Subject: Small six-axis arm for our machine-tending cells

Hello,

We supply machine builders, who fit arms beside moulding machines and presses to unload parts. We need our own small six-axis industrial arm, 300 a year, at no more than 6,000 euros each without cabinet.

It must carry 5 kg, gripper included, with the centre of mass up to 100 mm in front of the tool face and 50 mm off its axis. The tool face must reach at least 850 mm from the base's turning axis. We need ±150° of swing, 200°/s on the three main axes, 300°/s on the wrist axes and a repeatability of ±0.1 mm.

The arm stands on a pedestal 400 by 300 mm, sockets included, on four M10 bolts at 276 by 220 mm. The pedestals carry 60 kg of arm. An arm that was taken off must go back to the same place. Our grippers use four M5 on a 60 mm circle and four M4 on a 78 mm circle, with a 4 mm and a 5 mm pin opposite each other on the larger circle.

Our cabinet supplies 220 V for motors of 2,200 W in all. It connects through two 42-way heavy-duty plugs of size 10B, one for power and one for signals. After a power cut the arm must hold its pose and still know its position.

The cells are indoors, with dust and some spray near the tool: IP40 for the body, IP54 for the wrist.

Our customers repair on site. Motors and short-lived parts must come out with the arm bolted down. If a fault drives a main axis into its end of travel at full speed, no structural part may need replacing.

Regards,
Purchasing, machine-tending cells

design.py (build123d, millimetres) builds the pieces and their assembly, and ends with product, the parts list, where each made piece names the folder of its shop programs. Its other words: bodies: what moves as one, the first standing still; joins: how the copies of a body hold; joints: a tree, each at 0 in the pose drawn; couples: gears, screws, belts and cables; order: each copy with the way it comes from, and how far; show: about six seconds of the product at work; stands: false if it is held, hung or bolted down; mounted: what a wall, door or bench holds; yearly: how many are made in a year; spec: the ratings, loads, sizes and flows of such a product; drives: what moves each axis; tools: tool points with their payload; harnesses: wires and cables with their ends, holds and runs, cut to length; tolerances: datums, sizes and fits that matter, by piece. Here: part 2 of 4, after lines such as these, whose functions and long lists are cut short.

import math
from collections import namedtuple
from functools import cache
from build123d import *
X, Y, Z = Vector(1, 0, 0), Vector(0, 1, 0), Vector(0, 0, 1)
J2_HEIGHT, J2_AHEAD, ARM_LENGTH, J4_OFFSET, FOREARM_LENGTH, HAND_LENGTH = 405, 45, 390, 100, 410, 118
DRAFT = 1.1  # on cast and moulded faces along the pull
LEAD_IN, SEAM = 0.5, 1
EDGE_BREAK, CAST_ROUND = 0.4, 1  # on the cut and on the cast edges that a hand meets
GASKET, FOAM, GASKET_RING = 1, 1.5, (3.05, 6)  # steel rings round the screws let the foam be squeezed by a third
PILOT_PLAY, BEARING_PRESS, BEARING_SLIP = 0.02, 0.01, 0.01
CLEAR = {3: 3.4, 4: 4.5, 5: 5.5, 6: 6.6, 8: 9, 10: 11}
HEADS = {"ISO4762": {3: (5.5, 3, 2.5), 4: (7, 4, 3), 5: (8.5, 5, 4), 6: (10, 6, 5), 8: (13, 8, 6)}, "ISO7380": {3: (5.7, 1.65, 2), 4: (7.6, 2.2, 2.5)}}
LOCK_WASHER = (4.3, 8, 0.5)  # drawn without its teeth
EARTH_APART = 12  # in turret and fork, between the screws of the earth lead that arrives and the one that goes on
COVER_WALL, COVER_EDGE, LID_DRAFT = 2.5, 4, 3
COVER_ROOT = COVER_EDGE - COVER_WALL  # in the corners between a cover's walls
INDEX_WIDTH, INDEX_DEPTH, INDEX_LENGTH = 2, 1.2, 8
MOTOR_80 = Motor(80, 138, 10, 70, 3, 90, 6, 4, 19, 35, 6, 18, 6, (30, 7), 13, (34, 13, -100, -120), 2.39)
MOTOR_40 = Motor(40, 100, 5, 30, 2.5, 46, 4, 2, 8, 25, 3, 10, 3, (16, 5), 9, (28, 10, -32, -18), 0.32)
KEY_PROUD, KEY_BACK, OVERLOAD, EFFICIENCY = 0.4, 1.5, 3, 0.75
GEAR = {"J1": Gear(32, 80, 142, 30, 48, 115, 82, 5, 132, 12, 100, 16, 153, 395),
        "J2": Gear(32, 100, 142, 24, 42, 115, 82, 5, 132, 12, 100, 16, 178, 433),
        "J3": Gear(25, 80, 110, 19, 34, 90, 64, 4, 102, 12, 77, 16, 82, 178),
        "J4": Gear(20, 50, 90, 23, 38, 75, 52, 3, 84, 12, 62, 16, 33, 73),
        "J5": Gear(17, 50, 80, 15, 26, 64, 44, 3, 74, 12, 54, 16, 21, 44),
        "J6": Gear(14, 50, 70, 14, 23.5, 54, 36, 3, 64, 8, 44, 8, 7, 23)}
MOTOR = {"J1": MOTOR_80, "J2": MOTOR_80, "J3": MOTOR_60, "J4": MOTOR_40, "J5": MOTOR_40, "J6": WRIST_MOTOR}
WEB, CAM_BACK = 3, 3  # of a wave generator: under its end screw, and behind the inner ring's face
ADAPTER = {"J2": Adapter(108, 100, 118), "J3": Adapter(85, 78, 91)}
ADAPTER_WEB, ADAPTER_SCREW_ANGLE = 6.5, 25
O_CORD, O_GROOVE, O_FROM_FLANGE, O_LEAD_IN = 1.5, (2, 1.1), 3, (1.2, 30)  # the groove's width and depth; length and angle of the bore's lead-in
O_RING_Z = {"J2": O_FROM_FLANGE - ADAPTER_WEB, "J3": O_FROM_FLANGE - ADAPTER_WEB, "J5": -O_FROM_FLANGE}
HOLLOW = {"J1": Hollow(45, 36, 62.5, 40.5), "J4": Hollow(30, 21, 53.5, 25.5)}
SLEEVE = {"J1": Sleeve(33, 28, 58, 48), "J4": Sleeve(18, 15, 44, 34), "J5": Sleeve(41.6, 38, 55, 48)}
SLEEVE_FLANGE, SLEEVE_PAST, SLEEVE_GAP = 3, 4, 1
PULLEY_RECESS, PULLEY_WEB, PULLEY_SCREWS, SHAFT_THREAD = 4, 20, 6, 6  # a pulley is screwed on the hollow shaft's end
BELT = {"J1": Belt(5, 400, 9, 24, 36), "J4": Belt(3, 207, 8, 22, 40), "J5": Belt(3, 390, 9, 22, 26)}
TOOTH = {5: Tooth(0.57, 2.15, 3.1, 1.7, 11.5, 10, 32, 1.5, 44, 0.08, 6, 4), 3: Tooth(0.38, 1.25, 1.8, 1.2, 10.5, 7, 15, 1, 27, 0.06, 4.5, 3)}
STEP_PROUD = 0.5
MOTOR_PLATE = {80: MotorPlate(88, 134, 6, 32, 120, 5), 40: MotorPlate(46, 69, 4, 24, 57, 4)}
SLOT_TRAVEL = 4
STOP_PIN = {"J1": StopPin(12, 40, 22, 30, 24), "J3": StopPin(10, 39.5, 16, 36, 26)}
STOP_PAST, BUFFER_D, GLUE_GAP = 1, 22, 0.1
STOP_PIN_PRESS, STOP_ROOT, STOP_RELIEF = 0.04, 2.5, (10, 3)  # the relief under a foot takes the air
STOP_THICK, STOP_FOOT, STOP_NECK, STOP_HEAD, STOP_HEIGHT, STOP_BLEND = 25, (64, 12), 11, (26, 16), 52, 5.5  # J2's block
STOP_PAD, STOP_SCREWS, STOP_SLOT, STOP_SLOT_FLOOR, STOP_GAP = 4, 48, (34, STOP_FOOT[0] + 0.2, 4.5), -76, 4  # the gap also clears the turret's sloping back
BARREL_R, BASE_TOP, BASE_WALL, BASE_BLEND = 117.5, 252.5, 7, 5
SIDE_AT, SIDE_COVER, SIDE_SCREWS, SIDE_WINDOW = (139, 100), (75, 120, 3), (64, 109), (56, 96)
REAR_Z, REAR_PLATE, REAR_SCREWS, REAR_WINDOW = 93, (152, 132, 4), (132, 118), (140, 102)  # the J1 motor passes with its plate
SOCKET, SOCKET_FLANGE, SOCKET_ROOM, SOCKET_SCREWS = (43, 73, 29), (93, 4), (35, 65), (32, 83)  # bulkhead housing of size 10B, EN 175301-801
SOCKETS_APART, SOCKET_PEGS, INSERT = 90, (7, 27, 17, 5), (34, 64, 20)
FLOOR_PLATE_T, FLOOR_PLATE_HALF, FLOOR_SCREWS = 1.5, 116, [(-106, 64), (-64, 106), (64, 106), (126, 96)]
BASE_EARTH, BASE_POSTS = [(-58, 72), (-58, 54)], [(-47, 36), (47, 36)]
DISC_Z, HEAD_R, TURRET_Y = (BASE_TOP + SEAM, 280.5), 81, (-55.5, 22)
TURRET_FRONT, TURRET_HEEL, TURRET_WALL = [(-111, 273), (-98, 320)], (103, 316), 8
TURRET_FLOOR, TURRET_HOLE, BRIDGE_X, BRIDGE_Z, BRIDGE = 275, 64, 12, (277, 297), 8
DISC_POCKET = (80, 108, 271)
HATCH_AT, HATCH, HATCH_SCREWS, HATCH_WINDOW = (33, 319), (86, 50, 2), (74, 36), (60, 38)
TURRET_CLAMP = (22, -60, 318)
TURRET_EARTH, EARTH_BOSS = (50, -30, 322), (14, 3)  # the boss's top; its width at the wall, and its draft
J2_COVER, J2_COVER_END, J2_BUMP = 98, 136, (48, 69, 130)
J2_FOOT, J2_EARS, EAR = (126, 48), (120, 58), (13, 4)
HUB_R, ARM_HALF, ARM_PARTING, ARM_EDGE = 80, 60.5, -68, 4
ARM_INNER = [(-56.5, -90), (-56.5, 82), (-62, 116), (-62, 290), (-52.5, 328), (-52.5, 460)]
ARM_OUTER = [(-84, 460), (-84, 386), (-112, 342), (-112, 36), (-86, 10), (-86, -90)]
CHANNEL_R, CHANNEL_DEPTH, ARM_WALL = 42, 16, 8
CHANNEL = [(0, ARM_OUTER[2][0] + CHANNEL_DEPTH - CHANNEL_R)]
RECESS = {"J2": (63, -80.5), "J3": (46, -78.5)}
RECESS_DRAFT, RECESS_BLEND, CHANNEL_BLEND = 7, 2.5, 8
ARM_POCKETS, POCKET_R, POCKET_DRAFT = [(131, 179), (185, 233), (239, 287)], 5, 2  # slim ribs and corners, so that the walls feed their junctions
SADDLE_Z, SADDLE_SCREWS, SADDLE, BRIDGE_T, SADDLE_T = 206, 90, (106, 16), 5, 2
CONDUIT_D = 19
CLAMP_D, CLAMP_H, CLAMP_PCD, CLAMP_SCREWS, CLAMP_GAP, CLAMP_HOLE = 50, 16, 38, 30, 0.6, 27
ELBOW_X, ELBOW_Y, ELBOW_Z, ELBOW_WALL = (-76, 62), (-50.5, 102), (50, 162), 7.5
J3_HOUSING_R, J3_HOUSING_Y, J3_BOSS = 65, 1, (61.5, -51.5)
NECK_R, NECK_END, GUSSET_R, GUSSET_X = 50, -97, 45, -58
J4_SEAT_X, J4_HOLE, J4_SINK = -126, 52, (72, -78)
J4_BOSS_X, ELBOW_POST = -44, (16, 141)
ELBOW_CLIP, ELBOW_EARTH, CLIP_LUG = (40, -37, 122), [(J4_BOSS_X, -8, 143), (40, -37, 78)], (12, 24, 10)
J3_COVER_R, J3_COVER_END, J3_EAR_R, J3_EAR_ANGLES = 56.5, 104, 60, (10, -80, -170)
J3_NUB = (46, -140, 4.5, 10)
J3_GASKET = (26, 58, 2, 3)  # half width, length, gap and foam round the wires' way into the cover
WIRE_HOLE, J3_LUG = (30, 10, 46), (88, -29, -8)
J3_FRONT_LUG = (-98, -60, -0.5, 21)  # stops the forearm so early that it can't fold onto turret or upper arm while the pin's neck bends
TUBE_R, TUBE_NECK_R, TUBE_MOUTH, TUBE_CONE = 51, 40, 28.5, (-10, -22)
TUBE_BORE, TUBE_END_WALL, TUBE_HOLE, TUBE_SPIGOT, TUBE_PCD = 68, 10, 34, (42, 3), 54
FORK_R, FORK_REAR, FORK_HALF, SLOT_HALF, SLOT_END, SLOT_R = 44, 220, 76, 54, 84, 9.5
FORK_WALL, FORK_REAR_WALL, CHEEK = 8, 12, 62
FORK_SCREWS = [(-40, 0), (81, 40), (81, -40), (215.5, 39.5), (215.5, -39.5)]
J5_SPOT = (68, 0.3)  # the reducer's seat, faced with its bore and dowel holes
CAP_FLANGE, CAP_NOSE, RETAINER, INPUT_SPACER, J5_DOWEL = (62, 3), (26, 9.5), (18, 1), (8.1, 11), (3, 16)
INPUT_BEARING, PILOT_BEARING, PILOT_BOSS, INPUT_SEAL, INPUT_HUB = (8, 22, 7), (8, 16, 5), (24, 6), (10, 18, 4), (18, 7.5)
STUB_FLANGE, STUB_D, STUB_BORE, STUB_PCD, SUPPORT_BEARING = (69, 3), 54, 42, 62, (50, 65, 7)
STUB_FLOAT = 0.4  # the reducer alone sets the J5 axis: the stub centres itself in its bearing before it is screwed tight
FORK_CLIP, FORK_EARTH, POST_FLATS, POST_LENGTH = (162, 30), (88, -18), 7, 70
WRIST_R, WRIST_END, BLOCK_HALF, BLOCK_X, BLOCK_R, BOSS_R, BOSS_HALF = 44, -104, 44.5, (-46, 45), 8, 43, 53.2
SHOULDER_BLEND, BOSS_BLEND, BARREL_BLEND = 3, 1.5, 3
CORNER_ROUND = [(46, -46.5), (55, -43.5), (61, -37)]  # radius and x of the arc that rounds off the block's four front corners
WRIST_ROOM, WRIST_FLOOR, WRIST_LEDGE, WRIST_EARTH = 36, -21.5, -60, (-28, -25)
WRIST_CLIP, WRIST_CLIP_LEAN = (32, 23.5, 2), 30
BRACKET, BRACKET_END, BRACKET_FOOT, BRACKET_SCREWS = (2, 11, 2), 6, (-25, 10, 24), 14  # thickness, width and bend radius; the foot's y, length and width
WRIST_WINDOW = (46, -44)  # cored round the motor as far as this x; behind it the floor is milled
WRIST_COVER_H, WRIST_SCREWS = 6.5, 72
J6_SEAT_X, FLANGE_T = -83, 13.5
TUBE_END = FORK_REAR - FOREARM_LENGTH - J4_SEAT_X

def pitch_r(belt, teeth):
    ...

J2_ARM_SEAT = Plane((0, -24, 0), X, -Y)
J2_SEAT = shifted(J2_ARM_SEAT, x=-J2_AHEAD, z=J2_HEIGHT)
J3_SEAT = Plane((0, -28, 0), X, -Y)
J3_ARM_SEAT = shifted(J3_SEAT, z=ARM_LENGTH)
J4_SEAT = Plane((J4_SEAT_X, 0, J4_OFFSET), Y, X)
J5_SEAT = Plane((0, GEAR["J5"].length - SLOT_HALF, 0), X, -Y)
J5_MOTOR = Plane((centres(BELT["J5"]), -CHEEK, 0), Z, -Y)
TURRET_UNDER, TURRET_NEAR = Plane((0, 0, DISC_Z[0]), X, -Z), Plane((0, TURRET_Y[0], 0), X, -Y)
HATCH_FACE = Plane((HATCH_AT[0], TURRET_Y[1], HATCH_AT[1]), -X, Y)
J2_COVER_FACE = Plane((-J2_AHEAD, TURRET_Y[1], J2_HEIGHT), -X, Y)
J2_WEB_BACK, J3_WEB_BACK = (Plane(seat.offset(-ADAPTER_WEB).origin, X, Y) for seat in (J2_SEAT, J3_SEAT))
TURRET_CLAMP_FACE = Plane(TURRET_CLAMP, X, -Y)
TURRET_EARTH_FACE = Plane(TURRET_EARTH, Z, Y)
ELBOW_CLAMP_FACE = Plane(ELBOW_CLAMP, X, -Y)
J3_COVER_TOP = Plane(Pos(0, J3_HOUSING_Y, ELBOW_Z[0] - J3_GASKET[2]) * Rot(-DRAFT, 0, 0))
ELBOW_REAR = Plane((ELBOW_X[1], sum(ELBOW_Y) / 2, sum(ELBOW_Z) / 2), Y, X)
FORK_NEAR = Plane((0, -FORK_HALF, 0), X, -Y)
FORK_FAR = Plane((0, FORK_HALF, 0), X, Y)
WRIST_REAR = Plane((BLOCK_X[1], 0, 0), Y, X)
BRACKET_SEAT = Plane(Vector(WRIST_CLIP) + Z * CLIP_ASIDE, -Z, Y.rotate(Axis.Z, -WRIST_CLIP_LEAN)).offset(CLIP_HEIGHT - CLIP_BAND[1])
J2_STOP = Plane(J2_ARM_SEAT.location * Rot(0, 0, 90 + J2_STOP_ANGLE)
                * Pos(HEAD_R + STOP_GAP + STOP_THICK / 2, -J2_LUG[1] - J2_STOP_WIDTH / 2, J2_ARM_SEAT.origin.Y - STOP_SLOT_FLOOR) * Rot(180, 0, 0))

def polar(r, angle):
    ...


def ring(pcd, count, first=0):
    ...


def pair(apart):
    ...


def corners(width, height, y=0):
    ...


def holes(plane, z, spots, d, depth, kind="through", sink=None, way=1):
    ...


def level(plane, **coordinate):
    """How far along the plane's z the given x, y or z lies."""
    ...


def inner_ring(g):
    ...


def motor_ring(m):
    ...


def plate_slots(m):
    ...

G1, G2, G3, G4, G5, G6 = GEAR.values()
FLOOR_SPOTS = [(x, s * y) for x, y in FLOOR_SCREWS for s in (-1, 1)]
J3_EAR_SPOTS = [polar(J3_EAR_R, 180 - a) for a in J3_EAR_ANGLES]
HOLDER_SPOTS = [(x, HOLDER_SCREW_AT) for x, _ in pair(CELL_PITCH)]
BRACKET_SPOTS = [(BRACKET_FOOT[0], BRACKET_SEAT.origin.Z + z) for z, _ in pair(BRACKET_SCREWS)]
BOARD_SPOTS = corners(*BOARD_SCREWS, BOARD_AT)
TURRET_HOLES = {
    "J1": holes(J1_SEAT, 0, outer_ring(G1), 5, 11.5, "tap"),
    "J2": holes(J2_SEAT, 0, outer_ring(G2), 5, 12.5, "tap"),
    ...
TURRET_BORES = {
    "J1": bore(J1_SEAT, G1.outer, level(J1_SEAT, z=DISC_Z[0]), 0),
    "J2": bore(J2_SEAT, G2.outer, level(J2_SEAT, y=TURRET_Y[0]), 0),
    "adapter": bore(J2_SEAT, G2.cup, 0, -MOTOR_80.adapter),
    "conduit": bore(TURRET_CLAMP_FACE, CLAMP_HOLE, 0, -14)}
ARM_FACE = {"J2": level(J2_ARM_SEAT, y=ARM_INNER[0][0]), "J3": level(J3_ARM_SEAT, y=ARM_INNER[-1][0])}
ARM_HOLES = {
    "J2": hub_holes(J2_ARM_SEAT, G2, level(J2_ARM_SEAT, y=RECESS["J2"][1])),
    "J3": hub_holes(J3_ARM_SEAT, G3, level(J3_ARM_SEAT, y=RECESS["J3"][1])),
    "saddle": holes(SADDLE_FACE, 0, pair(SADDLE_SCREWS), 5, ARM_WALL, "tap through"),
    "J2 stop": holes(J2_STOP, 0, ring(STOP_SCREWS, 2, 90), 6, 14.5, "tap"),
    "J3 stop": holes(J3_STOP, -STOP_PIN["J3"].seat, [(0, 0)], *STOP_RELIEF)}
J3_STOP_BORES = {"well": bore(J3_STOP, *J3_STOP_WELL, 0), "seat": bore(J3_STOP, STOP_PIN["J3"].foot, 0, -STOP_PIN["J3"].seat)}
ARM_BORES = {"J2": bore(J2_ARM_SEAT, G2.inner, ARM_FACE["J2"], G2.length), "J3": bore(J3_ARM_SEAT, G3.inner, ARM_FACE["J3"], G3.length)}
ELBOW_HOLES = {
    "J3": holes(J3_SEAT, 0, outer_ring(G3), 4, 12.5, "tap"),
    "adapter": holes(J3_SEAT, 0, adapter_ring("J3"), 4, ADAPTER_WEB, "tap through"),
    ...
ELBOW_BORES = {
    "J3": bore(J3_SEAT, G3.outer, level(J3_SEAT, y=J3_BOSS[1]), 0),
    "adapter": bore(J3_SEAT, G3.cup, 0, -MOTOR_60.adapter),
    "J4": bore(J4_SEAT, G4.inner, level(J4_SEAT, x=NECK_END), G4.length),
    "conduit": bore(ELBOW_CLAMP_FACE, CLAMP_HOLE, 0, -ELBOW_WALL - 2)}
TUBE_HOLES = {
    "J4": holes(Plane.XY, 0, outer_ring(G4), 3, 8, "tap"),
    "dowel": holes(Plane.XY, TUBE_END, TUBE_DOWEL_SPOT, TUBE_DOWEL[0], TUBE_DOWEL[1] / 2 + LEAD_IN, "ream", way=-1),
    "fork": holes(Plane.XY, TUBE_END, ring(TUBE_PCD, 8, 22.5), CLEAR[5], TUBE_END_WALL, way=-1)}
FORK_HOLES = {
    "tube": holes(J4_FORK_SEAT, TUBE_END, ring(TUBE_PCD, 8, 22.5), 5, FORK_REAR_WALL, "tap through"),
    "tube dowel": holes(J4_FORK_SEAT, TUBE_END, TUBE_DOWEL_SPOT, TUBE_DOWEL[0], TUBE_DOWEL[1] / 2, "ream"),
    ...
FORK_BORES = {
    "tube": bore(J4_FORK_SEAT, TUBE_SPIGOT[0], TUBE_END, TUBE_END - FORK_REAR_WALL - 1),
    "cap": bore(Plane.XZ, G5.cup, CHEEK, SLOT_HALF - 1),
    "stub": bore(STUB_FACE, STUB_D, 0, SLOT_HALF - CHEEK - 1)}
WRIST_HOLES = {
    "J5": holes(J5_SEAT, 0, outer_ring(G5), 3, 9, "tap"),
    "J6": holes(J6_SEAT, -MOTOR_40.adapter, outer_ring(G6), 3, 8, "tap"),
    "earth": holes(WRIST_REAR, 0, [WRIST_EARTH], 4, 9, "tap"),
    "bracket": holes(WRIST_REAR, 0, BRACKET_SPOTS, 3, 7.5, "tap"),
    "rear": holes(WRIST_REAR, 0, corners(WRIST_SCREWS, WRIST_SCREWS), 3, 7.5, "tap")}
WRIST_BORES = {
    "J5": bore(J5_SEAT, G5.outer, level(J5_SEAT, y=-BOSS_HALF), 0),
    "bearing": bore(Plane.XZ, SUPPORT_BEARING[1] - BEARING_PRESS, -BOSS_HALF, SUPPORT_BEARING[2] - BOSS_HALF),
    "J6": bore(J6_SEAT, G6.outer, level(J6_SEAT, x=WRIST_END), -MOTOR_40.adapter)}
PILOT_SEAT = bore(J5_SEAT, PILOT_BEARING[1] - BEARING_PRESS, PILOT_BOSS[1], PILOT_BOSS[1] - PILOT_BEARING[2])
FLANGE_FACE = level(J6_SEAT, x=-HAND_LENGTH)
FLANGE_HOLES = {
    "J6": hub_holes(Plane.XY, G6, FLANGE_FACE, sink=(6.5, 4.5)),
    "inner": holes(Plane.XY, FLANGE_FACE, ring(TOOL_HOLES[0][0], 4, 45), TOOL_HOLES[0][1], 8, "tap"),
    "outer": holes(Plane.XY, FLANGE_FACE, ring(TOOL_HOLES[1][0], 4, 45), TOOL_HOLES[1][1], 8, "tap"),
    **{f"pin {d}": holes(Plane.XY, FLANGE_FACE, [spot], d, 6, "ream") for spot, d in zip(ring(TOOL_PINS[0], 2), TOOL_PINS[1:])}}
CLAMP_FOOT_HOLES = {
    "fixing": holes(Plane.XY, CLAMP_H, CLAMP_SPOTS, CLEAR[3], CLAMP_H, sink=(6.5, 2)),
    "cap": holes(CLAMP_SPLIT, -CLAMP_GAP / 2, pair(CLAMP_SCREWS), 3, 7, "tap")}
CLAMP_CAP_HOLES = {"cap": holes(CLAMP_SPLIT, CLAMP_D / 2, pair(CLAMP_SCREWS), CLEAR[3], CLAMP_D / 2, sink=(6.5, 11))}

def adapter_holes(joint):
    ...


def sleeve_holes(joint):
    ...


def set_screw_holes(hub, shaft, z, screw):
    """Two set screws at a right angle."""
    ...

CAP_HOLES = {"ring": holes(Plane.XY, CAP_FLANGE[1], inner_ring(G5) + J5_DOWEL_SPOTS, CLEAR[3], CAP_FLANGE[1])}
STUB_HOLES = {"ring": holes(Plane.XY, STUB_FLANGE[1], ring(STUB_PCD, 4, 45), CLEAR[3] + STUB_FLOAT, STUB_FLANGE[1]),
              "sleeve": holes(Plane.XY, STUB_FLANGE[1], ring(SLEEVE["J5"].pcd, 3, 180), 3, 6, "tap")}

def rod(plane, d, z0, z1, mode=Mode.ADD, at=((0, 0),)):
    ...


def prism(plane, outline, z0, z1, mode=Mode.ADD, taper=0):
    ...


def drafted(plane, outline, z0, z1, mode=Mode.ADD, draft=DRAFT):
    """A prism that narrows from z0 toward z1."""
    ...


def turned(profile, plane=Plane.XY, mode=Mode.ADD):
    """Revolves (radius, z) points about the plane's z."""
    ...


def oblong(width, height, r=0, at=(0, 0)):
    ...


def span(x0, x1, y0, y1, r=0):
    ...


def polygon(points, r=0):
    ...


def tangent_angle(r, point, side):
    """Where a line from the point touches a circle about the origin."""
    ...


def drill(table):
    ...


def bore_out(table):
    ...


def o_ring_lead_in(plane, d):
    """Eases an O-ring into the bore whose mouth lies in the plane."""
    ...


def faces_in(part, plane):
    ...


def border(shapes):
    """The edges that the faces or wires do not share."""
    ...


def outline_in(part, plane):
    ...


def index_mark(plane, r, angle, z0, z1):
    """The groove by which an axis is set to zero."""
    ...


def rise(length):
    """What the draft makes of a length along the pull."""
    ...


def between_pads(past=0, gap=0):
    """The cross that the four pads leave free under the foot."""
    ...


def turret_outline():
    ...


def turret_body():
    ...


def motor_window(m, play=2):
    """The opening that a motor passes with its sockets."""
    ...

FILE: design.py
@cache
def turret_room(stock=0):
    (near, far), outline = TURRET_Y, turret_outline()
    with BuildPart() as room:
        with BuildSketch(Plane.XZ.offset(TURRET_WALL - far)) as section:
            offset(outline, -TURRET_WALL - 1)
            add(span(-BARREL_R, BARREL_R - 22, TURRET_FLOOR, J2_HEIGHT - 30), mode=Mode.INTERSECT)
            with Locations((-J2_AHEAD, J2_HEIGHT)):
                Circle(G2.outer / 2 + TURRET_WALL, mode=Mode.SUBTRACT)
            fillet(section.vertices(), 4)
        extrude(amount=far - near - 2 * TURRET_WALL)
        rod(Plane.XY, TURRET_HOLE, DISC_Z[0] - 8, TURRET_FLOOR - 1)
        prism(Plane.XY, span(-20, 20, -20, far - TURRET_WALL, 12), DISC_Z[0], BRIDGE_Z[1])
        for z in BRIDGE_Z:
            prism(Plane.XZ, oblong(BRIDGE, BRIDGE, 3, (BRIDGE_X, z)), -far, -near, Mode.SUBTRACT)
        rod(Plane.XY, BRIDGE - 1, *BRIDGE_Z, Mode.SUBTRACT, [(BRIDGE_X, -3)])  # the harness is tied to this peg, between the two bridges
        with BuildSketch(mode=Mode.PRIVATE) as earth_boss:
            SlotCenterToCenter(EARTH_APART, EARTH_BOSS[0])
        drafted(TURRET_EARTH_FACE, earth_boss.sketch, level(TURRET_EARTH_FACE, y=near + TURRET_WALL), stock, Mode.SUBTRACT, EARTH_BOSS[1])
        rod(J2_SEAT, ADAPTER["J2"].room, -ADAPTER_WEB - stock, level(J2_SEAT, y=far + 6))
        prism(Plane.XY, span(-J2_AHEAD - 10, -J2_AHEAD + 10, -7, far - TURRET_WALL, 4), J2_HEIGHT - HEAD_R - 5, J2_HEIGHT)
        prism(J2_COVER_FACE, span(-16, 16, COVER_WALL + 1 - J2_BUMP[1], 0, 4), -2 * TURRET_WALL, 6)
        prism(HATCH_FACE, oblong(*HATCH_WINDOW, 6), -TURRET_WALL - 1, 6)
    return room.part


@cache
def disc_pockets():
    inner, outer, top = DISC_POCKET
    with BuildPart() as pockets:
        with BuildSketch(Plane.XY.offset(top)) as plan:
            Circle(outer)
            Circle(inner, mode=Mode.SUBTRACT)
            with PolarLocations(outer, 8):
                Rectangle(outer, TURRET_WALL, mode=Mode.SUBTRACT)
            fillet(plan.vertices(), 4)
        extrude(amount=DISC_Z[0] - top - 8)
    return pockets.part


@cache
def turret_faced():
    with BuildPart() as turret:
        add(turret_body())
        split(bisect_by=TURRET_UNDER, keep=Keep.BOTTOM)
    return turret.part


def make_turret():
    with BuildPart() as turret:
        add(turret_faced())
        chamfer(outline_in(turret, TURRET_UNDER), EDGE_BREAK)
        chamfer(outline_in(turret, TURRET_NEAR).filter_by(lambda e: e.bounding_box().max.Z > TURRET_CLAMP[2] + CLAMP_D / 2 + 2), EDGE_BREAK)
        add([turret_room(), disc_pockets()], mode=Mode.SUBTRACT)
        rod(TURRET_CLAMP_FACE, CLAMP_D + 2, 0, CLAMP_H, Mode.SUBTRACT)
        bore_out(TURRET_BORES)
        o_ring_lead_in(J2_WEB_BACK, G2.cup)
        drill(TURRET_HOLES)
        index_mark(Plane.XY, BARREL_R, -90, DISC_Z[0], DISC_Z[0] + INDEX_LENGTH)
        index_mark(J2_SEAT.offset(level(J2_SEAT, y=TURRET_Y[0])), HUB_R, 180, -INDEX_LENGTH, 0)
    return turret.part


def arm_outline():
    with BuildSketch() as outline:
        Circle(HUB_R)
        with Locations((0, ARM_LENGTH / 2)):
            SlotCenterToCenter(ARM_LENGTH, 2 * ARM_HALF, rotation=90)
        fillet(outline.vertices().filter_by(lambda v: 1 < v.Y < HUB_R), 60)
    return outline.sketch


@cache
def arm_body():
    outer = ARM_OUTER[2][0]
    with BuildPart() as body:
        drafted(Plane.XZ, arm_outline(), -ARM_PARTING, 1 - outer)
        drafted(Plane.XZ, arm_outline(), -ARM_PARTING, -1 - ARM_INNER[-1][0])
        with BuildSketch(Plane.YZ) as crank:
            add(polygon(ARM_INNER + ARM_OUTER))
            fillet(crank.vertices().filter_by(lambda v: v.X < ARM_PARTING and 0 < v.Y < ARM_LENGTH), 20)
        extrude(amount=2 * HUB_R, both=True, mode=Mode.INTERSECT)
        flanks = body.faces().filter_by(lambda f: abs(f.normal_at().Y) < 0.1)
        fillet(flanks.edges().filter_by(lambda e: e.bounding_box().max.Y < ARM_PARTING - 5), ARM_EDGE)
        rod(Plane.XY, 2 * CHANNEL_R, 0, ARM_LENGTH, Mode.SUBTRACT, CHANNEL)
        for joint, seat in (("J2", J2_ARM_SEAT), ("J3", J3_ARM_SEAT)):
            r, floor = RECESS[joint]
            high = floor - outer + 1
            turned([(0, 0), (r, 0), (r + high * math.tan(math.radians(RECESS_DRAFT)), high), (0, high)], seat.offset(level(seat, y=floor)), Mode.SUBTRACT)
        fillet(body.edges().filter_by(Axis.Z).filter_by(lambda e: abs(e.center().X) < CHANNEL_R and e.center().Y < outer + 0.1), CHANNEL_BLEND)
        for (r, floor), z in zip(RECESS.values(), (0, ARM_LENGTH)):
            off_wall = lambda p: math.hypot(p.X, p.Z - z) - r - (floor - p.Y) * math.tan(math.radians(RECESS_DRAFT))
            fillet(body.edges().filter_by(lambda e: abs(off_wall(e.center())) < 0.01 and e.bounding_box().max.Y < floor - 1), RECESS_BLEND)
    return body.part


def pocket_outlines():
    return [span(ARM_WALL - ARM_HALF - 1, ARM_HALF - ARM_WALL + 1, z0, z1, POCKET_R) for z0, z1 in ARM_POCKETS]


@cache
def arm_pockets():
    with BuildPart() as pockets:
        for outline in pocket_outlines():
            drafted(Plane.XZ, outline, -ARM_INNER[0][0], -ARM_OUTER[2][0] - ARM_WALL, draft=POCKET_DRAFT)
        fillet(pockets.edges().group_by(Axis.Y)[0], 3)
        rod(Plane.XY, 2 * (CHANNEL_R + ARM_WALL), 0, ARM_LENGTH, Mode.SUBTRACT, CHANNEL)
    return pockets.part


def make_upper_arm():
    with BuildPart() as arm:
        add(arm_body())
        add(arm_pockets(), mode=Mode.SUBTRACT)
        bore_out(J3_STOP_BORES)
        chamfer(border(arm.faces().filter_by(lambda f: f.normal_at().Y > 0.9 and f.center().Y > ARM_INNER[2][0] - 1)), EDGE_BREAK)
        prism(J2_STOP, oblong(*STOP_SLOT), 0, STOP_HEIGHT, Mode.SUBTRACT)
        bore_out(ARM_BORES)
        drill(ARM_HOLES)
        index_mark(J2_ARM_SEAT.offset(ARM_FACE["J2"]), HUB_R, 180, 0, INDEX_LENGTH)
        index_mark(J3_ARM_SEAT.offset(ARM_FACE["J3"]), ARM_HALF, 0, 0, INDEX_LENGTH)
    return arm.part


def j3_housing_outline():
    front, rear = (ELBOW_X[0], ELBOW_Z[0] + 5), (ELBOW_X[1] - 3, ELBOW_Z[0] + 5)
    first, last = polar(J3_HOUSING_R, tangent_angle(J3_HOUSING_R, front, 1)), polar(J3_HOUSING_R, tangent_angle(J3_HOUSING_R, rear, -1))
    with BuildSketch() as outline:
        with BuildLine():
            ThreePointArc(first, (0, -J3_HOUSING_R), last)
            Polyline(last, rear, front, first)
        make_face()
    return outline.sketch


@cache
def elbow_body():
    (front, rear), (near, far), (low, high) = ELBOW_X, ELBOW_Y, ELBOW_Z
    with BuildPart() as body:
        for y in ELBOW_Y:
            drafted(Plane.XZ, span(front, rear + 4, low, high), 0, -y)
        fillet(body.edges().filter_by(Axis.X).group_by(Axis.Y)[-1], 12)
        fillet(body.edges().filter_by(Axis.X).group_by(Axis.Y)[0].sort_by(Axis.Z)[-1], 5)
        fillet(body.edges().filter_by(lambda e: e.bounding_box().max.X < front + 3 and e.center().Y > near + 0.1 and (e.center().Z > high - 5 or e.center().Y > 1)), 3)
        with BuildPart():
            drafted(Plane.XZ, j3_housing_outline(), 0, -near)
            drafted(Plane.XZ, j3_housing_outline(), 0, -J3_HOUSING_Y - GUSSET_R + 3)
            prism(Plane.YZ, span(J3_HOUSING_Y, 2 * far, -high, low + 1, GUSSET_R), 2 * front, 2 * rear, Mode.SUBTRACT)
            prism(Plane.XY, polygon([(GUSSET_X, J3_HOUSING_Y), (2 * rear, J3_HOUSING_Y), (2 * rear, far), (GUSSET_X - 2 * rise(far), far)]), -high, high, Mode.SUBTRACT)
        with BuildPart():
            turned([(0, NECK_END), (NECK_R, NECK_END), (NECK_R, front - 9), (NECK_R + 1.5, front - 4), (NECK_R + 7, front + 2), (0, front + 2)], Plane((0, 0, J4_OFFSET), Z, X))
            prism(Plane.YZ, polygon([(near, low + 2), (0, low - 5), (J3_HOUSING_Y + GUSSET_R, low + 5), (far, low + 8), (far, high), (near, high)]), 2 * front, 0, Mode.INTERSECT)
        prism(J3_COVER_TOP, span(-J3_GASKET[0] - 1, J3_GASKET[0] + 1, -1, J3_GASKET[1] + 1), J3_GASKET[2], ELBOW_WALL)
        drafted(Plane.XZ, span(rear - 10, *J3_LUG, 3), 0, -near - 1)
        drafted(Plane.XZ, span(*J3_FRONT_LUG, 3), 0, -near - 1)
        turned([(0, 0), (J3_BOSS[0], 0), (J3_BOSS[0] + 2, -2), (0, -2)], Plane.XZ.offset(-J3_BOSS[1]))
        turned([(0, 0), (CLAMP_D / 2, 0), (CLAMP_D / 2 + 2, -2), (0, -2)], ELBOW_CLAMP_FACE)
    return body.part


def clip_lug():
    """Round a P-clip's screw, and along y into the wall."""
    wide, long, _ = CLIP_LUG
    return oblong(wide, long, 5, (0, (long - wide) / 2))


@cache
def elbow_room(stock=0):
    (front, rear), (near, far), (low, high) = ELBOW_X, ELBOW_Y, ELBOW_Z
    with BuildPart() as room:
        prism(Plane.YZ, span(near + ELBOW_WALL, far - ELBOW_WALL, low + ELBOW_WALL + 1, high - ELBOW_WALL - 1, 24), front + ELBOW_WALL, 2 * rear)
        fillet(room.edges().group_by(Axis.X)[0], 3)
        rod(Plane.XZ, G3.outer + 2 * ELBOW_WALL, -J3_HOUSING_Y, -near, Mode.SUBTRACT)
        for p in [*ELBOW_HOLES["plate"].points, *ELBOW_HOLES["post"].points, ELBOW_EARTH[0]]:
            turned([(0, stock), (6, stock), (7.5, front - J4_BOSS_X), (0, front - J4_BOSS_X)], Plane(p, z_dir=X), Mode.SUBTRACT)
        for p in (ELBOW_CLIP, ELBOW_EARTH[1]):
            prism(Plane(p, Z, X), clip_lug(), 0, -CLIP_LUG[2], Mode.SUBTRACT)
        rod(Plane(ELBOW_EARTH[1], Z, X), LOCK_WASHER[1] + 1, -1, stock, Mode.SUBTRACT)
        rod(Plane.YZ, J4_HOLE, NECK_END - 6, 0, at=[(0, J4_OFFSET)])
        rod(J3_SEAT, ADAPTER["J3"].room, -ADAPTER_WEB - stock, level(J3_SEAT, y=J3_HOUSING_Y + 1))
        prism(Plane.XY, span(-WIRE_HOLE[0] / 2, WIRE_HOLE[0] / 2, *WIRE_HOLE[1:], 8), low - 4, low + 2 * ELBOW_WALL)
    return room.part


@cache
def elbow_faced():
    with BuildPart() as elbow:
        add(elbow_body())
        add(elbow_room(), mode=Mode.SUBTRACT)
        prism(Plane.YZ, span(2 * ELBOW_Y[0], 2 * ELBOW_Y[1], ELBOW_Z[0] - 3, 2 * ELBOW_Z[1]), ELBOW_X[1], 2 * ELBOW_X[1], Mode.SUBTRACT)
    return elbow.part


def make_elbow():
    with BuildPart() as elbow:
        add(elbow_faced())
        chamfer(faces_in(elbow, ELBOW_REAR).edges() + outline_in(elbow, Plane.ZY.offset(-NECK_END)), EDGE_BREAK)
        rod(Plane.YZ, J4_SINK[0], J4_SINK[1], J4_BOSS_X, Mode.SUBTRACT, [(0, J4_OFFSET)])
        bore_out(ELBOW_BORES)
        o_ring_lead_in(J3_WEB_BACK, G3.cup)
        drill(ELBOW_HOLES)
        index_mark(Plane.XZ.offset(-ELBOW_Y[0]), J3_HOUSING_R - 1, 0, -INDEX_LENGTH, 1)
        index_mark(J4_SEAT.offset(level(J4_SEAT, x=NECK_END)), NECK_R, 0, 0, INDEX_LENGTH)
    return elbow.part


def fork_outline(inset=0, r=3, rear=None):
    """The fork seen along J5."""
    half, rear = FORK_R - inset, FORK_REAR - (inset if rear is None else rear)
    with BuildSketch() as outline:
        with BuildLine():
            Polyline((0, -half), (rear, -half), (rear, half), (0, half))
            ThreePointArc((0, half), (-half, 0), (0, -half))
        make_face()
        if r:
            fillet(outline.vertices().group_by(Axis.X)[-1], r)
    return outline.sketch


@cache
def fork_room(stock=0):
    half = FORK_R - FORK_WALL
    with BuildPart() as room:
        prism(Plane.XZ, span(SLOT_END + FORK_WALL, FORK_REAR - FORK_REAR_WALL, -half, half, 5), SLOT_HALF, -FORK_HALF)
        fillet(room.edges().group_by(Axis.Y)[0], 3)
        for side in (-1, 1):
            prism(Plane.XZ, fork_outline(FORK_WALL, 8), side * (CHEEK + stock), side * (FORK_HALF + 6))
        prism(Plane.XZ, Pos(*FORK_CLIP) * clip_lug(), -CHEEK - stock, CLIP_LUG[2] - CHEEK, Mode.SUBTRACT)
        prism(J5_MOTOR, motor_window(MOTOR_40, 2.5), -FORK_WALL - 1, stock + 1)
    return room.part


def make_fork():
    with BuildPart() as fork:
        prism(Plane.XZ, fork_outline(r=0), -FORK_HALF, FORK_HALF)
        prism(Plane.XY, span(-2 * FORK_R, SLOT_END, J5_SPOT[1] - SLOT_HALF, SLOT_HALF, SLOT_R), -FORK_R, FORK_R, Mode.SUBTRACT)
        chamfer(outline_in(fork, FORK_NEAR) + outline_in(fork, FORK_FAR) + fork.edges().group_by(Axis.X)[-1].filter_by(Axis.Y), EDGE_BREAK)
        slot = fork.edges().filter_by(lambda e: abs(e.center().Y) < SLOT_HALF + 1 and e.center().X < SLOT_END + 1)
        chamfer(slot.filter_by(Axis.Z, reverse=True), EDGE_BREAK)
        rod(Plane.XZ, J5_SPOT[0], 0, SLOT_HALF, Mode.SUBTRACT)
        add(fork_room(), mode=Mode.SUBTRACT)
        bore_out(FORK_BORES)
        o_ring_lead_in(Plane.XZ.offset(CHEEK), G5.cup)
        drill(FORK_HOLES)
        with BuildSketch(Plane((0, SLOT_HALF, FORK_R))):  # J5's index groove
            SlotOverall(2 * INDEX_LENGTH, INDEX_WIDTH, rotation=90)
        extrude(amount=-INDEX_DEPTH, mode=Mode.SUBTRACT)
    return fork.part


def block_outline():
    """The wrist's square part seen along J6, drafted from its parting."""
    wide = BLOCK_HALF + rise(BLOCK_HALF)
    with BuildSketch() as outline:
        add(polygon([(-BLOCK_HALF, -BLOCK_HALF), (BLOCK_HALF, -BLOCK_HALF), (wide, 0), (BLOCK_HALF, BLOCK_HALF), (-BLOCK_HALF, BLOCK_HALF), (-wide, 0)]))
        fillet(outline.vertices().filter_by(lambda v: abs(v.Y) > 1), BLOCK_R)
    return outline.sketch

@cache
def wrist_body(stock=0):
    front, rear = BLOCK_X
    with BuildPart() as body:
        prism(Plane.YZ, block_outline(), front, 2 * rear)
        fillet(body.edges().group_by(Axis.X)[0], SHOULDER_BLEND)
        rod(Plane.ZX, 2 * BOSS_R, -BOSS_HALF - stock, BOSS_HALF + stock)
        fillet(body.edges().filter_by(lambda e: abs(math.hypot(e.center().X, e.center().Z) - BOSS_R) < 0.01 and abs(e.center().Y) < BLOCK_HALF + 1), BOSS_BLEND)
        rod(Plane.ZY, 2 * WRIST_R, 0, stock - WRIST_END)
        fillet(body.edges().filter_by(lambda e: abs(math.hypot(e.center().Y, e.center().Z) - WRIST_R) < 0.01 and abs(e.center().X - front) < SHOULDER_BLEND), BARREL_BLEND)
        with BuildSketch(Plane.ZX) as corner:
            with BuildLine():
                ThreePointArc(*CORNER_ROUND)
                Polyline(CORNER_ROUND[2], (CORNER_ROUND[2][0], CORNER_ROUND[0][1]), CORNER_ROUND[0])
            make_face()
        revolve(corner.sketch, Axis.X, mode=Mode.SUBTRACT)
        split(bisect_by=WRIST_REAR.offset(stock), keep=Keep.BOTTOM)
    return body.part


@cache
def wrist_room():
    with BuildPart() as room:
        rod(Plane.YZ, 2 * WRIST_ROOM - 1, WRIST_LEDGE, 0)
        prism(Plane.YZ, span(WRIST_FLOOR, 2 * WRIST_ROOM, -WRIST_R, WRIST_R), WRIST_END, 0, Mode.INTERSECT)
        prism(Plane.YZ, span(WRIST_FLOOR, WRIST_ROOM, -WRIST_ROOM, WRIST_ROOM, 14), BLOCK_X[0] + 15, BLOCK_X[1] + 6)
        prism(Plane.YZ, oblong(WRIST_WINDOW[0], WRIST_WINDOW[0], 6), J6_SEAT_X, WRIST_WINDOW[1])
        rod(Plane.XZ, SUPPORT_BEARING[1] - 5, -WRIST_ROOM + 10, -BOSS_HALF - 6)
    return room.part


def make_wrist():
    with BuildPart() as wrist:
        add(wrist_body())
        add(wrist_room(), mode=Mode.SUBTRACT)
        ends = WRIST_REAR, Plane.XZ.offset(BOSS_HALF), Plane.ZX.offset(BOSS_HALF), Plane.ZY.offset(-WRIST_END)
        chamfer([edge for end in ends for edge in outline_in(wrist, end)], EDGE_BREAK)
        bore_out(WRIST_BORES)
        rod(J5_SEAT, PILOT_BOSS[0], 0, PILOT_BOSS[1])
        bore_out({"pilot": PILOT_SEAT})
        rod(J5_SEAT, PILOT_BEARING[1] - 2, 0, PILOT_BOSS[1], Mode.SUBTRACT)
        drill(WRIST_HOLES)
        index_mark(Plane.XZ.offset(-BOSS_HALF), BOSS_R, 90, 0, INDEX_LENGTH)
        index_mark(Plane.YZ.offset(WRIST_END), WRIST_R, 0, 0, INDEX_LENGTH)
    return wrist.part


# Turned pieces. Each has an outside and an inside line of (radius, z), both with z rising.

def lathe_piece(lines, table, mark=None):
    outside, inside = lines
    with BuildPart() as piece:
        turned(outside + inside[::-1])
        drill(table)
        if mark:
            index_mark(Plane.XY, *mark, mark[-1] + INDEX_LENGTH)
    return piece.part


def groove_d(joint):
    return GEAR[joint].cup - 2 * O_GROOVE[1]


def grooved(lines, joint):
    """The lines with the groove for the joint's O-ring, where it has one."""
    if joint not in O_RING_Z:
        return lines
    (outside, inside), r, floor = lines, (GEAR[joint].cup - PILOT_PLAY) / 2, groove_d(joint) / 2
    low, high = O_RING_Z[joint] - O_GROOVE[0] / 2, O_RING_Z[joint] + O_GROOVE[0] / 2
    return [p for p in outside if p[1] < low] + [(r, low), (floor, low), (floor, high), (r, high)] + [p for p in outside if p[1] > high], inside


def tube_lines():
    c, spigot, nose, seat = LEAD_IN, (TUBE_SPIGOT[0] - PILOT_PLAY) / 2, TUBE_END - TUBE_SPIGOT[1], G4.outer / 2
    floor = TUBE_END + TUBE_END_WALL
    return ([(spigot - c, nose), (spigot, nose + c), (spigot, TUBE_END), (TUBE_NECK_R, TUBE_END), (TUBE_NECK_R, TUBE_CONE[1] - 2), (TUBE_NECK_R + 1.5, TUBE_CONE[1] + 1.5),
             (TUBE_R - 1.5, TUBE_CONE[0] - 1.5), (TUBE_R, TUBE_CONE[0] + 2), (TUBE_R, TUBE_MOUTH - c), (TUBE_R - c, TUBE_MOUTH)],
            [(TUBE_HOLE / 2 + 1, nose), (TUBE_HOLE / 2, nose + 1), (TUBE_HOLE / 2, floor - 2), (TUBE_HOLE / 2 + 2, floor), (TUBE_BORE / 2, floor), (TUBE_BORE / 2, 0),
             (seat, 0), (seat, TUBE_MOUTH - c), (seat + c, TUBE_MOUTH)])


def make_forearm_tube():
    return lathe_piece(tube_lines(), TUBE_HOLES, (TUBE_R, 0, TUBE_MOUTH - INDEX_LENGTH))


def flange_lines():
    c, back, pilot = LEAD_IN, FLANGE_FACE - FLANGE_T, G6.inner / 2
    return ([(WRIST_R - c, back), (WRIST_R, back + c), (WRIST_R, FLANGE_FACE - 1), (WRIST_R - 1, FLANGE_FACE)],
            [(pilot + c, back), (pilot, back + c), (pilot, G6.length), (0, G6.length), (0, FLANGE_FACE)])


def make_tool_flange():
    with BuildPart() as flange:
        add(lathe_piece(flange_lines(), FLANGE_HOLES, (WRIST_R, 90, FLANGE_FACE - FLANGE_T)))
        chamfer(flange.faces().sort_by(Axis.Z)[-1].inner_wires().edges(), EDGE_BREAK)
    return flange.part


def adapter_lines(joint):
    g, m, c = GEAR[joint], MOTOR[joint], LEAD_IN
    back, pilot, seal, hole = -m.adapter, m.pilot / 2, m.seal[0] / 2, m.shaft / 2 + 2
    recess, r = back + m.pilot_h + c, ((g.cup if joint in ADAPTER else g.outer) - PILOT_PLAY) / 2
    rim = ADAPTER[joint].flange / 2 if joint in ADAPTER else r
    step = [(rim, -ADAPTER_WEB), (r, -ADAPTER_WEB)] * (joint in ADAPTER)
    return ([(rim - c, back), (rim, back + c), *step, (r, -c), (r - c, 0)],
            [(pilot + c, back), (pilot, back + c), (pilot, recess), (hole, recess), (hole, -m.seal[1]), (seal, -m.seal[1]), (seal, -c), (seal + c, 0)])


def make_adapter(joint):
    return lathe_piece(grooved(adapter_lines(joint), joint), adapter_holes(joint))


def sleeve_lines(joint):
    s, lined = SLEEVE[joint], HOLLOW[joint].end + PULLEY_WEB if joint in HOLLOW else STUB_FLANGE[1] + CHEEK - BOSS_HALF + SUPPORT_BEARING[2]
    end, r = lined + SLEEVE_PAST, s.bore / 2
    return ([(s.flange / 2, -SLEEVE_FLANGE), (s.flange / 2, 0), (s.d / 2, 0), (s.d / 2, end - LEAD_IN), (s.d / 2 - LEAD_IN, end)],
            [(r + 1.5, -SLEEVE_FLANGE), (r, 1.5 - SLEEVE_FLANGE), (r, end - LEAD_IN), (r + LEAD_IN, end)])


def make_sleeve(joint):
    return lathe_piece(sleeve_lines(joint), sleeve_holes(joint))


def cap_lines():
    """The pilot ends inside the cheek, short of the reducer's teeth."""
    c, r, (flange, top), seat = LEAD_IN, (G5.cup - PILOT_PLAY) / 2, CAP_FLANGE, (INPUT_BEARING[1] - BEARING_PRESS) / 2
    boss, nose, end, floor, seal = CAP_NOSE[0] / 2, -CAP_NOSE[1], SLOT_HALF - CHEEK + c, top - INPUT_BEARING[2], INPUT_SEAL[1] / 2
    return ([(boss, nose), (boss, end), (r - c, end), (r, end + c), (r, 0), (flange / 2, 0), (flange / 2, top - c), (flange / 2 - c, top)],
            [(seal + c, nose), (seal, nose + c), (seal, nose + INPUT_SEAL[2]), (seal - 1, nose + INPUT_SEAL[2]), (seal - 1, floor - c), (seat - 1.5, floor - c), (seat - 1.5, floor),
             (seat, floor), (seat, top - c), (seat + c, top)])


def make_bearing_cap():
    return lathe_piece(grooved(cap_lines(), "J5"), CAP_HOLES)


J5_CHEEK, J5_CAM = level(J5_SEAT, y=-CHEEK), G5.length - CAM_BACK
INPUT_KEYS = [J5_CHEEK, J5_CAM - MOTOR_40.shaft_l]  # the pulley's and the wave generator's key lie as on a motor with its face there


def input_shaft_lines():
    c, r, collar = 0.3, (MOTOR_40.shaft - BEARING_SLIP) / 2, INPUT_SEAL[0] / 2
    tip, shoulder, end = PILOT_BOSS[1] - PILOT_BEARING[2], J5_CHEEK + CAP_FLANGE[1] - INPUT_BEARING[2], J5_CHEEK + MOTOR_40.shaft_l
    return ([(r - LEAD_IN, tip), (r, tip + LEAD_IN), (r, J5_CAM), (collar, J5_CAM), (collar, shoulder - 3 * c), (collar - c, shoulder), (r, shoulder), (r, end - LEAD_IN), (r - LEAD_IN, end)],
            [(0, tip), (0, end)])


def make_input_shaft():
    keys = [Pos(0, 0, z) * (key_seat(MOTOR_40) * make_key(MOTOR_40)) for z in INPUT_KEYS]
    outside, inside = input_shaft_lines()
    with BuildPart() as shaft:
        turned(outside + inside[::-1])
        add(keys, mode=Mode.SUBTRACT)
    return shaft.part


def stop_pin_lines(joint):
    pin, c = STOP_PIN[joint], LEAD_IN
    foot, neck = (pin.foot + STOP_PIN_PRESS) / 2, pin.neck / 2
    root = [(neck + STOP_ROOT + r, STOP_ROOT + z) for r, z in (polar(STOP_ROOT, a) for a in range(270, 179, -15))]
    return [(foot - c, -pin.seat), (foot, 2 - pin.seat), (foot, 0), *root, (neck, pin.free - c), (neck - c, pin.free)], [(0, -pin.seat), (0, pin.free)]


def make_stop_pin(joint):
    return lathe_piece(stop_pin_lines(joint), {})


def make_stop_buffer(joint):
    return make_ring(STOP_PIN[joint].neck + GLUE_GAP, BUFFER_D, STOP_PIN[joint].buffer)


STOP_BLOCK_HOLES = {"screws": holes(Plane.XY, STOP_FOOT[1], ring(STOP_SCREWS, 2, 90), CLEAR[6], STOP_FOOT[1])}


def stop_block_outline(neck=STOP_NECK):
    """Foot, neck and head. The head stands out so far that the lug stays clear of the neck as it bends."""
    with BuildSketch() as outline:
        for wide, low, high in ((STOP_FOOT[0], 0, STOP_FOOT[1]), (neck, 0, STOP_HEIGHT), (STOP_HEAD[0], STOP_HEIGHT - STOP_HEAD[1], STOP_HEIGHT)):
            add(span(-wide / 2, wide / 2, low, high))
        fillet(outline.vertices().filter_by(lambda v: abs(abs(v.X) - neck / 2) < 0.01 and 0 < v.Y < STOP_HEIGHT), STOP_BLEND)
    return outline.sketch


def make_stop_block():
    with BuildPart() as block:
        prism(Plane.YZ, stop_block_outline(), -STOP_THICK / 2, STOP_THICK / 2)
        drill(STOP_BLOCK_HOLES)
    return block.part


@cache
def make_stop_pad():
    with BuildPart() as pad:
        prism(Plane.XY, oblong(STOP_THICK, STOP_PAD), 0, STOP_HEAD[1])
    return pad.part


def spacer_lines():
    """Between the bearing's inner ring and the pulley, which so holds the shaft against the wave generator's thrust."""
    length = TOOTH[BELT["J5"].pitch].start - CAP_FLANGE[1]
    return [[(d / 2, 0), (d / 2, length)] for d in INPUT_SPACER[::-1]]


def make_input_spacer():
    return lathe_piece(spacer_lines(), {})


def stub_lines():
    c, r, (flange, top), seat = LEAD_IN, (STUB_D - STUB_FLOAT) / 2, STUB_FLANGE, (SUPPORT_BEARING[0] - BEARING_SLIP) / 2
    shoulder = BOSS_HALF - CHEEK + 0.3  # the bearing floats: the reducer locates the wrist
    nose = shoulder - SUPPORT_BEARING[2] - 0.3
    return ([(seat - c, nose), (seat, nose + c), (seat, shoulder), (r - c, shoulder), (r, shoulder + c), (r, 0), (flange / 2, 0), (flange / 2, top - c), (flange / 2 - c, top)],
            [(STUB_BORE / 2 + 1, nose), (STUB_BORE / 2, nose + 1), (STUB_BORE / 2, top - 1), (STUB_BORE / 2 + 1, top)])


def make_hollow_stub():
    return lathe_piece(stub_lines(), STUB_HOLES)


# Belt stages. A pulley stands on its hub's end at z = 0.

Pulley = namedtuple("Pulley", "tooth teeth r bore hub teeth_from teeth_to length key hollow")


def pulley_of(joint, driven):
    belt, m = BELT[joint], MOTOR[joint]
    t, teeth = TOOTH[belt.pitch], belt.large if driven else belt.small
    r = pitch_r(belt, teeth) - t.cord
    if driven and joint in HOLLOW:
        h, length = HOLLOW[joint], PULLEY_RECESS + PULLEY_WEB
        return Pulley(t, teeth, r, SLEEVE[joint].d + 2 * SLEEVE_GAP, math.floor(2 * (r - t.depth) - 0.05), length - t.face, length, length, 0, h)
    first = t.hub_l + t.flange
    return Pulley(t, teeth, r, m.shaft, t.hub_d + t.press, first, first + t.face, first + t.face + t.flange + STEP_PROUD, m.key, None)


def toothed(p):
    with BuildSketch() as section:
        Circle(p.r)
        with PolarLocations(p.r, p.teeth):
            SlotOverall(2 * p.tooth.depth, p.tooth.groove, mode=Mode.SUBTRACT)
    return section.sketch


def pulley_lines(p):
    c, hub, r = 0.3, p.hub / 2, p.bore / 2
    top = [(hub, p.teeth_to), (hub, p.length - c), (hub - c, p.length)] if p.key else []
    seat, step = (r, []) if p.key else (p.hollow.shaft / 2, [(p.hollow.shaft / 2, PULLEY_RECESS), (r, PULLEY_RECESS)])
    return ([(hub - c, 0), (hub, c), (hub, p.teeth_from), (p.r + 1, p.teeth_from), (p.r + 1, p.teeth_to), *top],
            [(seat + c, 0), (seat, c), *step, (r, p.length - c), (r + c, p.length)])


def pulley_holes(p):
    if p.hollow:
        return {"face": holes(Plane.XY, p.length, ring(p.hollow.end_pcd, PULLEY_SCREWS), CLEAR[3], PULLEY_WEB)}
    return set_screw_holes(p.hub, p.bore, p.tooth.hub_l / 2, p.tooth.set_screw)


def keyway(width, shaft):
    return span(0, shaft / 2 + KEY_PROUD * width + 0.2, -width / 2, width / 2)


@cache
def make_pulley(joint, driven):
    p = pulley_of(joint, driven)
    outside, inside = pulley_lines(p)
    with BuildPart() as pulley:
        prism(Plane.XY, toothed(p), 0, p.length)
        turned(outside + inside[::-1], mode=Mode.INTERSECT)
        if p.key:
            prism(Plane.XY, keyway(p.key, p.bore), 0, p.length, Mode.SUBTRACT)
        drill(pulley_holes(p))
    return pulley.part


def pulley_flange_lines(pitch):
    t = TOOTH[pitch]
    return [(t.flange_d / 2, 0), (t.flange_d / 2, t.flange)], [(t.hub_d / 2, 0), (t.hub_d / 2, t.flange)]


@cache
def make_pulley_flange(pitch):
    return lathe_piece(pulley_flange_lines(pitch), {})


@cache
def make_motor_plate(m):
    p = MOTOR_PLATE[m.frame]
    with BuildPart() as plate:
        with BuildSketch():
            RectangleRounded(p.across, p.along, 4)
            Circle(m.pilot / 2 + 0.15, mode=Mode.SUBTRACT)
            with Locations(*plate_slots(m)):
                SlotCenterToCenter(SLOT_TRAVEL, CLEAR[p.screw], rotation=90, mode=Mode.SUBTRACT)
        extrude(amount=p.thick)
        drill(motor_plate_holes(m))
    return plate.part


def motor_plate_holes(m):
    thick = MOTOR_PLATE[m.frame].thick
    posts = {"posts": holes(Plane.XY, thick, BASE_POSTS, 4, thick, "tap through")} if m is MOTOR_80 else {}
    return {"motor": holes(Plane.XY, thick, motor_ring(m), m.screw, thick, "tap through"), **posts}


# Sheet pieces. Each but the clip bracket lies on z = 0.

def flat_piece(outline, thick, spots, screw, window=None, table=None, hole=None):
    with BuildPart() as piece:
        with BuildSketch():
            add(outline)
            with Locations(*spots):
                Circle((hole or CLEAR[screw]) / 2, mode=Mode.SUBTRACT)
            if window:
                add(window, mode=Mode.SUBTRACT)
        extrude(amount=thick)
        drill(table or {})
    return piece.part


BATTERY_COVER_HOLES = {"holder": holes(Plane.XY, SIDE_COVER[2], HOLDER_SPOTS + BOARD_SPOTS, 3, SIDE_COVER[2], "tap through")}
REAR_PLATE_HOLES = {"socket": holes(Plane.XY, REAR_PLATE[2], [(side + x, y) for side, _ in pair(SOCKETS_APART) for x, y in corners(*SOCKET_SCREWS)], 4, REAR_PLATE[2], "tap through")}


def make_side_cover():
    return flat_piece(oblong(*SIDE_COVER[:2], 5), SIDE_COVER[2], corners(*SIDE_SCREWS), 3)


def make_battery_cover():
    return flat_piece(oblong(*SIDE_COVER[:2], 5), SIDE_COVER[2], corners(*SIDE_SCREWS), 3, table=BATTERY_COVER_HOLES)


def make_rear_plate():
    return flat_piece(oblong(*REAR_PLATE[:2], 5), REAR_PLATE[2], corners(*REAR_SCREWS), 4, [oblong(*SOCKET_ROOM, 2, spot) for spot in pair(SOCKETS_APART)], REAR_PLATE_HOLES)


def make_floor_plate():
    with BuildSketch() as outline:
        add(between_pads(gap=1.5))
        fillet(outline.vertices(), 2)
    return flat_piece(outline.sketch, FLOOR_PLATE_T, FLOOR_SPOTS, 4)


def make_turret_hatch():
    return flat_piece(oblong(*HATCH[:2], 5), HATCH[2], corners(*HATCH_SCREWS), 4)


def make_bearing_retainer():
    with BuildSketch() as outline:
        Circle(CAP_FLANGE[0] / 2)
        Circle(RETAINER[0] / 2, mode=Mode.SUBTRACT)
    return flat_piece(outline.sketch, RETAINER[1], inner_ring(G5), G5.screw)


@cache
def make_fork_gasket():
    return flat_piece(fork_outline(), FOAM, FORK_SCREWS, 3, fork_outline(FORK_WALL, 8), hole=GASKET_RING[1])


def make_wrist_gasket():
    return flat_piece(oblong(2 * WRIST_R, 2 * WRIST_R, BLOCK_R), FOAM, corners(WRIST_SCREWS, WRIST_SCREWS), 3, oblong(2 * WRIST_ROOM, 2 * WRIST_ROOM, 16), hole=GASKET_RING[1])


def make_j3_gasket():
    half, length, _, foam = J3_GASKET
    with BuildPart() as gasket:
        with BuildSketch():
            add(span(-half, half, 0, length))
            add(j3_notch(), mode=Mode.SUBTRACT)
        extrude(amount=foam)
    return gasket.part


def make_conduit_bridge():
    return flat_piece(oblong(*SADDLE, 2), BRIDGE_T, pair(SADDLE_SCREWS), 5)


def make_conduit_saddle():
    r, t, half = CONDUIT_D / 2, SADDLE_T, SADDLE[0] / 2
    with BuildPart() as saddle:
        with BuildSketch(Plane.XZ) as section:
            add([span(-half, half, 0, t), span(-r - t, r + t, 0, r)])
            with Locations((0, r)):
                Circle(r + t)
                Circle(r, mode=Mode.SUBTRACT)
            add(span(-r, r, -r, r), mode=Mode.SUBTRACT)
            fillet(section.vertices().filter_by(lambda v: abs(abs(v.X) - r - t) + abs(v.Y - t) < 0.01), t)
            fillet(section.vertices().filter_by(lambda v: abs(abs(v.X) - r) + abs(v.Y) < 0.01), 2 * t)
        extrude(amount=SADDLE[1] / 2, both=True)
        prism(Plane.XY, oblong(*SADDLE, 2), 0, 2 * CONDUIT_D, Mode.INTERSECT)
        rod(Plane.XY, CLEAR[5], 0, t, Mode.SUBTRACT, pair(SADDLE_SCREWS))
    return saddle.part


BRACKET_HOLES = {"clip": holes(BRACKET_SEAT, 0, [(0, 0)], 4, BRACKET[0], "tap through")}
BRACKET_SLOPE = (BLOCK_X[1] + BRACKET[0] - BRACKET_SEAT.origin.X) / math.cos(math.radians(WRIST_CLIP_LEAN))  # from the clip's screw to the outer corner
BRACKET_CORNER = BRACKET_SEAT.from_local_coords((0, -BRACKET_SLOPE, 0))


def make_clip_bracket():
    (t, wide, r), (foot_y, long, across), z = BRACKET, BRACKET_FOOT, BRACKET_SEAT.origin.Z
    tip, under = (tuple(BRACKET_SEAT.from_local_coords((0, BRACKET_END, -depth)))[:2] for depth in (0, t))
    outer, inner = Vector(BRACKET_CORNER.X, BRACKET_CORNER.Y), Vector(BLOCK_X[1], BRACKET_CORNER.Y - t * math.tan(math.radians(45 - WRIST_CLIP_LEAN / 2)))
    with BuildPart() as bracket:
        with BuildSketch(Plane.XY.offset(z)) as section:
            add(polygon([(inner.X, foot_y), (outer.X, foot_y), (outer.X, outer.Y), tip, under, (inner.X, inner.Y)]))
            for corner, radius in ((inner, r), (outer, r + t)):
                fillet(section.vertices().sort_by_distance(corner)[0], radius)
        extrude(amount=wide / 2, both=True)
        prism(WRIST_REAR, oblong(long, across, 2, (foot_y, z)), 0, t)
        rod(WRIST_REAR, CLEAR[3], 0, t, Mode.SUBTRACT, BRACKET_SPOTS)
        drill(BRACKET_HOLES)
    return bracket.part


def clamp_outline(side, bored=True):
    with BuildSketch() as outline:
        Circle(CLAMP_D / 2)
        if bored:
            Circle(CONDUIT_D / 2, mode=Mode.SUBTRACT)
        add(oblong(2 * CLAMP_D, CLAMP_D, at=(0, side * (CLAMP_D + CLAMP_GAP) / 2)), mode=Mode.INTERSECT)
    return outline.sketch


def clamp_half(side, table):
    with BuildPart() as half:
        prism(Plane.XY, clamp_outline(side), 0, CLAMP_H)
        drill(table)
    return half.part


@cache
def make_clamp_foot():
    return clamp_half(-1, CLAMP_FOOT_HOLES)


@cache
def make_clamp_cap():
    return clamp_half(1, CLAMP_CAP_HOLES)


# Moulded covers. Each stands on its rim at z = 0.

SKINS = ((0, Mode.ADD), (COVER_WALL, Mode.SUBTRACT))


def hood(outline, high, wall, draft=DRAFT):
    """The outside of a cover or, with a wall, its room."""
    with BuildPart() as shape:
        with BuildSketch(mode=Mode.PRIVATE) as rim:
            offset(outline, -wall) if wall else add(outline)
        drafted(Plane.XY, rim.sketch, 0, high - wall, draft=draft)
        fillet(shape.edges().group_by(Axis.Z)[-1], COVER_EDGE - wall)
    return shape.part


def footing(shape, outline, high, draft=DRAFT):
    """A flange round the foot of a cover, with a fillet where it meets the walls."""
    size = 2 * shape.bounding_box().diagonal
    with BuildPart() as flange:
        add(shape)
        prism(Plane.XY, oblong(size, size), 0, high)
        fillet(faces_in(flange, Plane.XY.offset(high))[0].inner_wires().edges(), COVER_ROOT)
        drafted(Plane.XY, outline, 0, high + COVER_ROOT, Mode.INTERSECT, draft)
    return flange.part


def j2_hood(wall=0):
    wide, drop, bump_end = J2_BUMP
    with BuildPart() as shape:
        add(hood(oblong(J2_COVER, J2_COVER, 8), J2_COVER_END - TURRET_Y[1], wall))
        add(hood(span(-wide / 2, wide / 2, -drop, 0, 7), bump_end - TURRET_Y[1], wall))
        fillet(shape.edges(Select.NEW).filter_by(lambda e: e.center().Z > 1), COVER_ROOT + wall)
    return shape.part


def make_j2_cover():
    outside = j2_hood()
    with BuildPart() as cover:
        add(outside)
        add(footing(outside, oblong(J2_FOOT[0], *J2_FOOT), COVER_WALL))
        for _, y in corners(*J2_EARS)[:2]:
            add(footing(outside, oblong(J2_EARS[0] + EAR[0], EAR[0], 6, (0, y)), EAR[1]))
        add(j2_hood(COVER_WALL), mode=Mode.SUBTRACT)
        rod(Plane.XY, CLEAR[4], 0, EAR[1], Mode.SUBTRACT, corners(*J2_EARS))
    return cover.part


def j3_hood(wall=0):
    with BuildSketch() as outline:
        Circle(J3_COVER_R)
        add(span(-J3_COVER_R, J3_COVER_R, 0, J3_COVER_R))
        split(bisect_by=Plane.XZ.offset(J3_GASKET[2] - ELBOW_Z[0]))
        fillet(outline.vertices().group_by(Axis.Y)[-1], 7)
    return hood(outline.sketch, J3_COVER_END - J3_HOUSING_Y, wall)


def j3_notch():
    """The way for the wires from the elbow housing."""
    half, high = WIRE_HOLE[0] / 2, WIRE_HOLE[2] + 4
    return polygon([(-half - 4, -8), (half + 4, -8), (half, high), (-half, high)], 5)


def make_j3_cover():
    nub_r, nub_angle, nub, tall = J3_NUB
    nub_at = Plane((*polar(nub_r, 180 - nub_angle), J3_COVER_END - J3_HOUSING_Y))
    with BuildPart() as cover:
        for a in J3_EAR_ANGLES:
            drafted(Plane.XY, Rot(0, 0, 180 - a) * span(0, J3_HOUSING_R - 0.5, -EAR[0] / 2, EAR[0] / 2, 5), 0, EAR[1])
        for wall, mode in SKINS:
            add(j3_hood(wall), mode=mode)
            turned([(0, -5), (nub - 0.8 * wall, -5), (nub - 1 - 0.8 * wall, tall - 1 - wall), (nub - 2 - 0.8 * wall, tall - wall), (0, tall - wall)], nub_at, mode)
        prism(Plane.XZ, j3_notch(), 0, -J3_COVER_R, Mode.SUBTRACT)
        rod(Plane.XY, CLEAR[3], 0, EAR[1], Mode.SUBTRACT, J3_EAR_SPOTS)
    return cover.part


def lid(wide, high, r, height, screws, screw):
    """A shallow cover whose corners step down to the screws."""
    reach = HEADS["ISO4762"][screw][0] / 2 + 0.7
    with BuildPart() as cover:
        for wall, mode in SKINS:
            with BuildPart(mode=mode):
                add(hood(oblong(wide, high, r), height, wall, LID_DRAFT))
                for x, y in corners(screws[0] + 2 * EAR[0], screws[1] + 2 * EAR[0]):
                    side = 2 * (EAR[0] + reach + wall)
                    drafted(Plane.XY, oblong(side, side, reach + wall, (x, y)), height, 0 if wall else EAR[1], Mode.SUBTRACT)
        rod(Plane.XY, CLEAR[screw], 0, EAR[1], Mode.SUBTRACT, corners(*screws))
    return cover.part
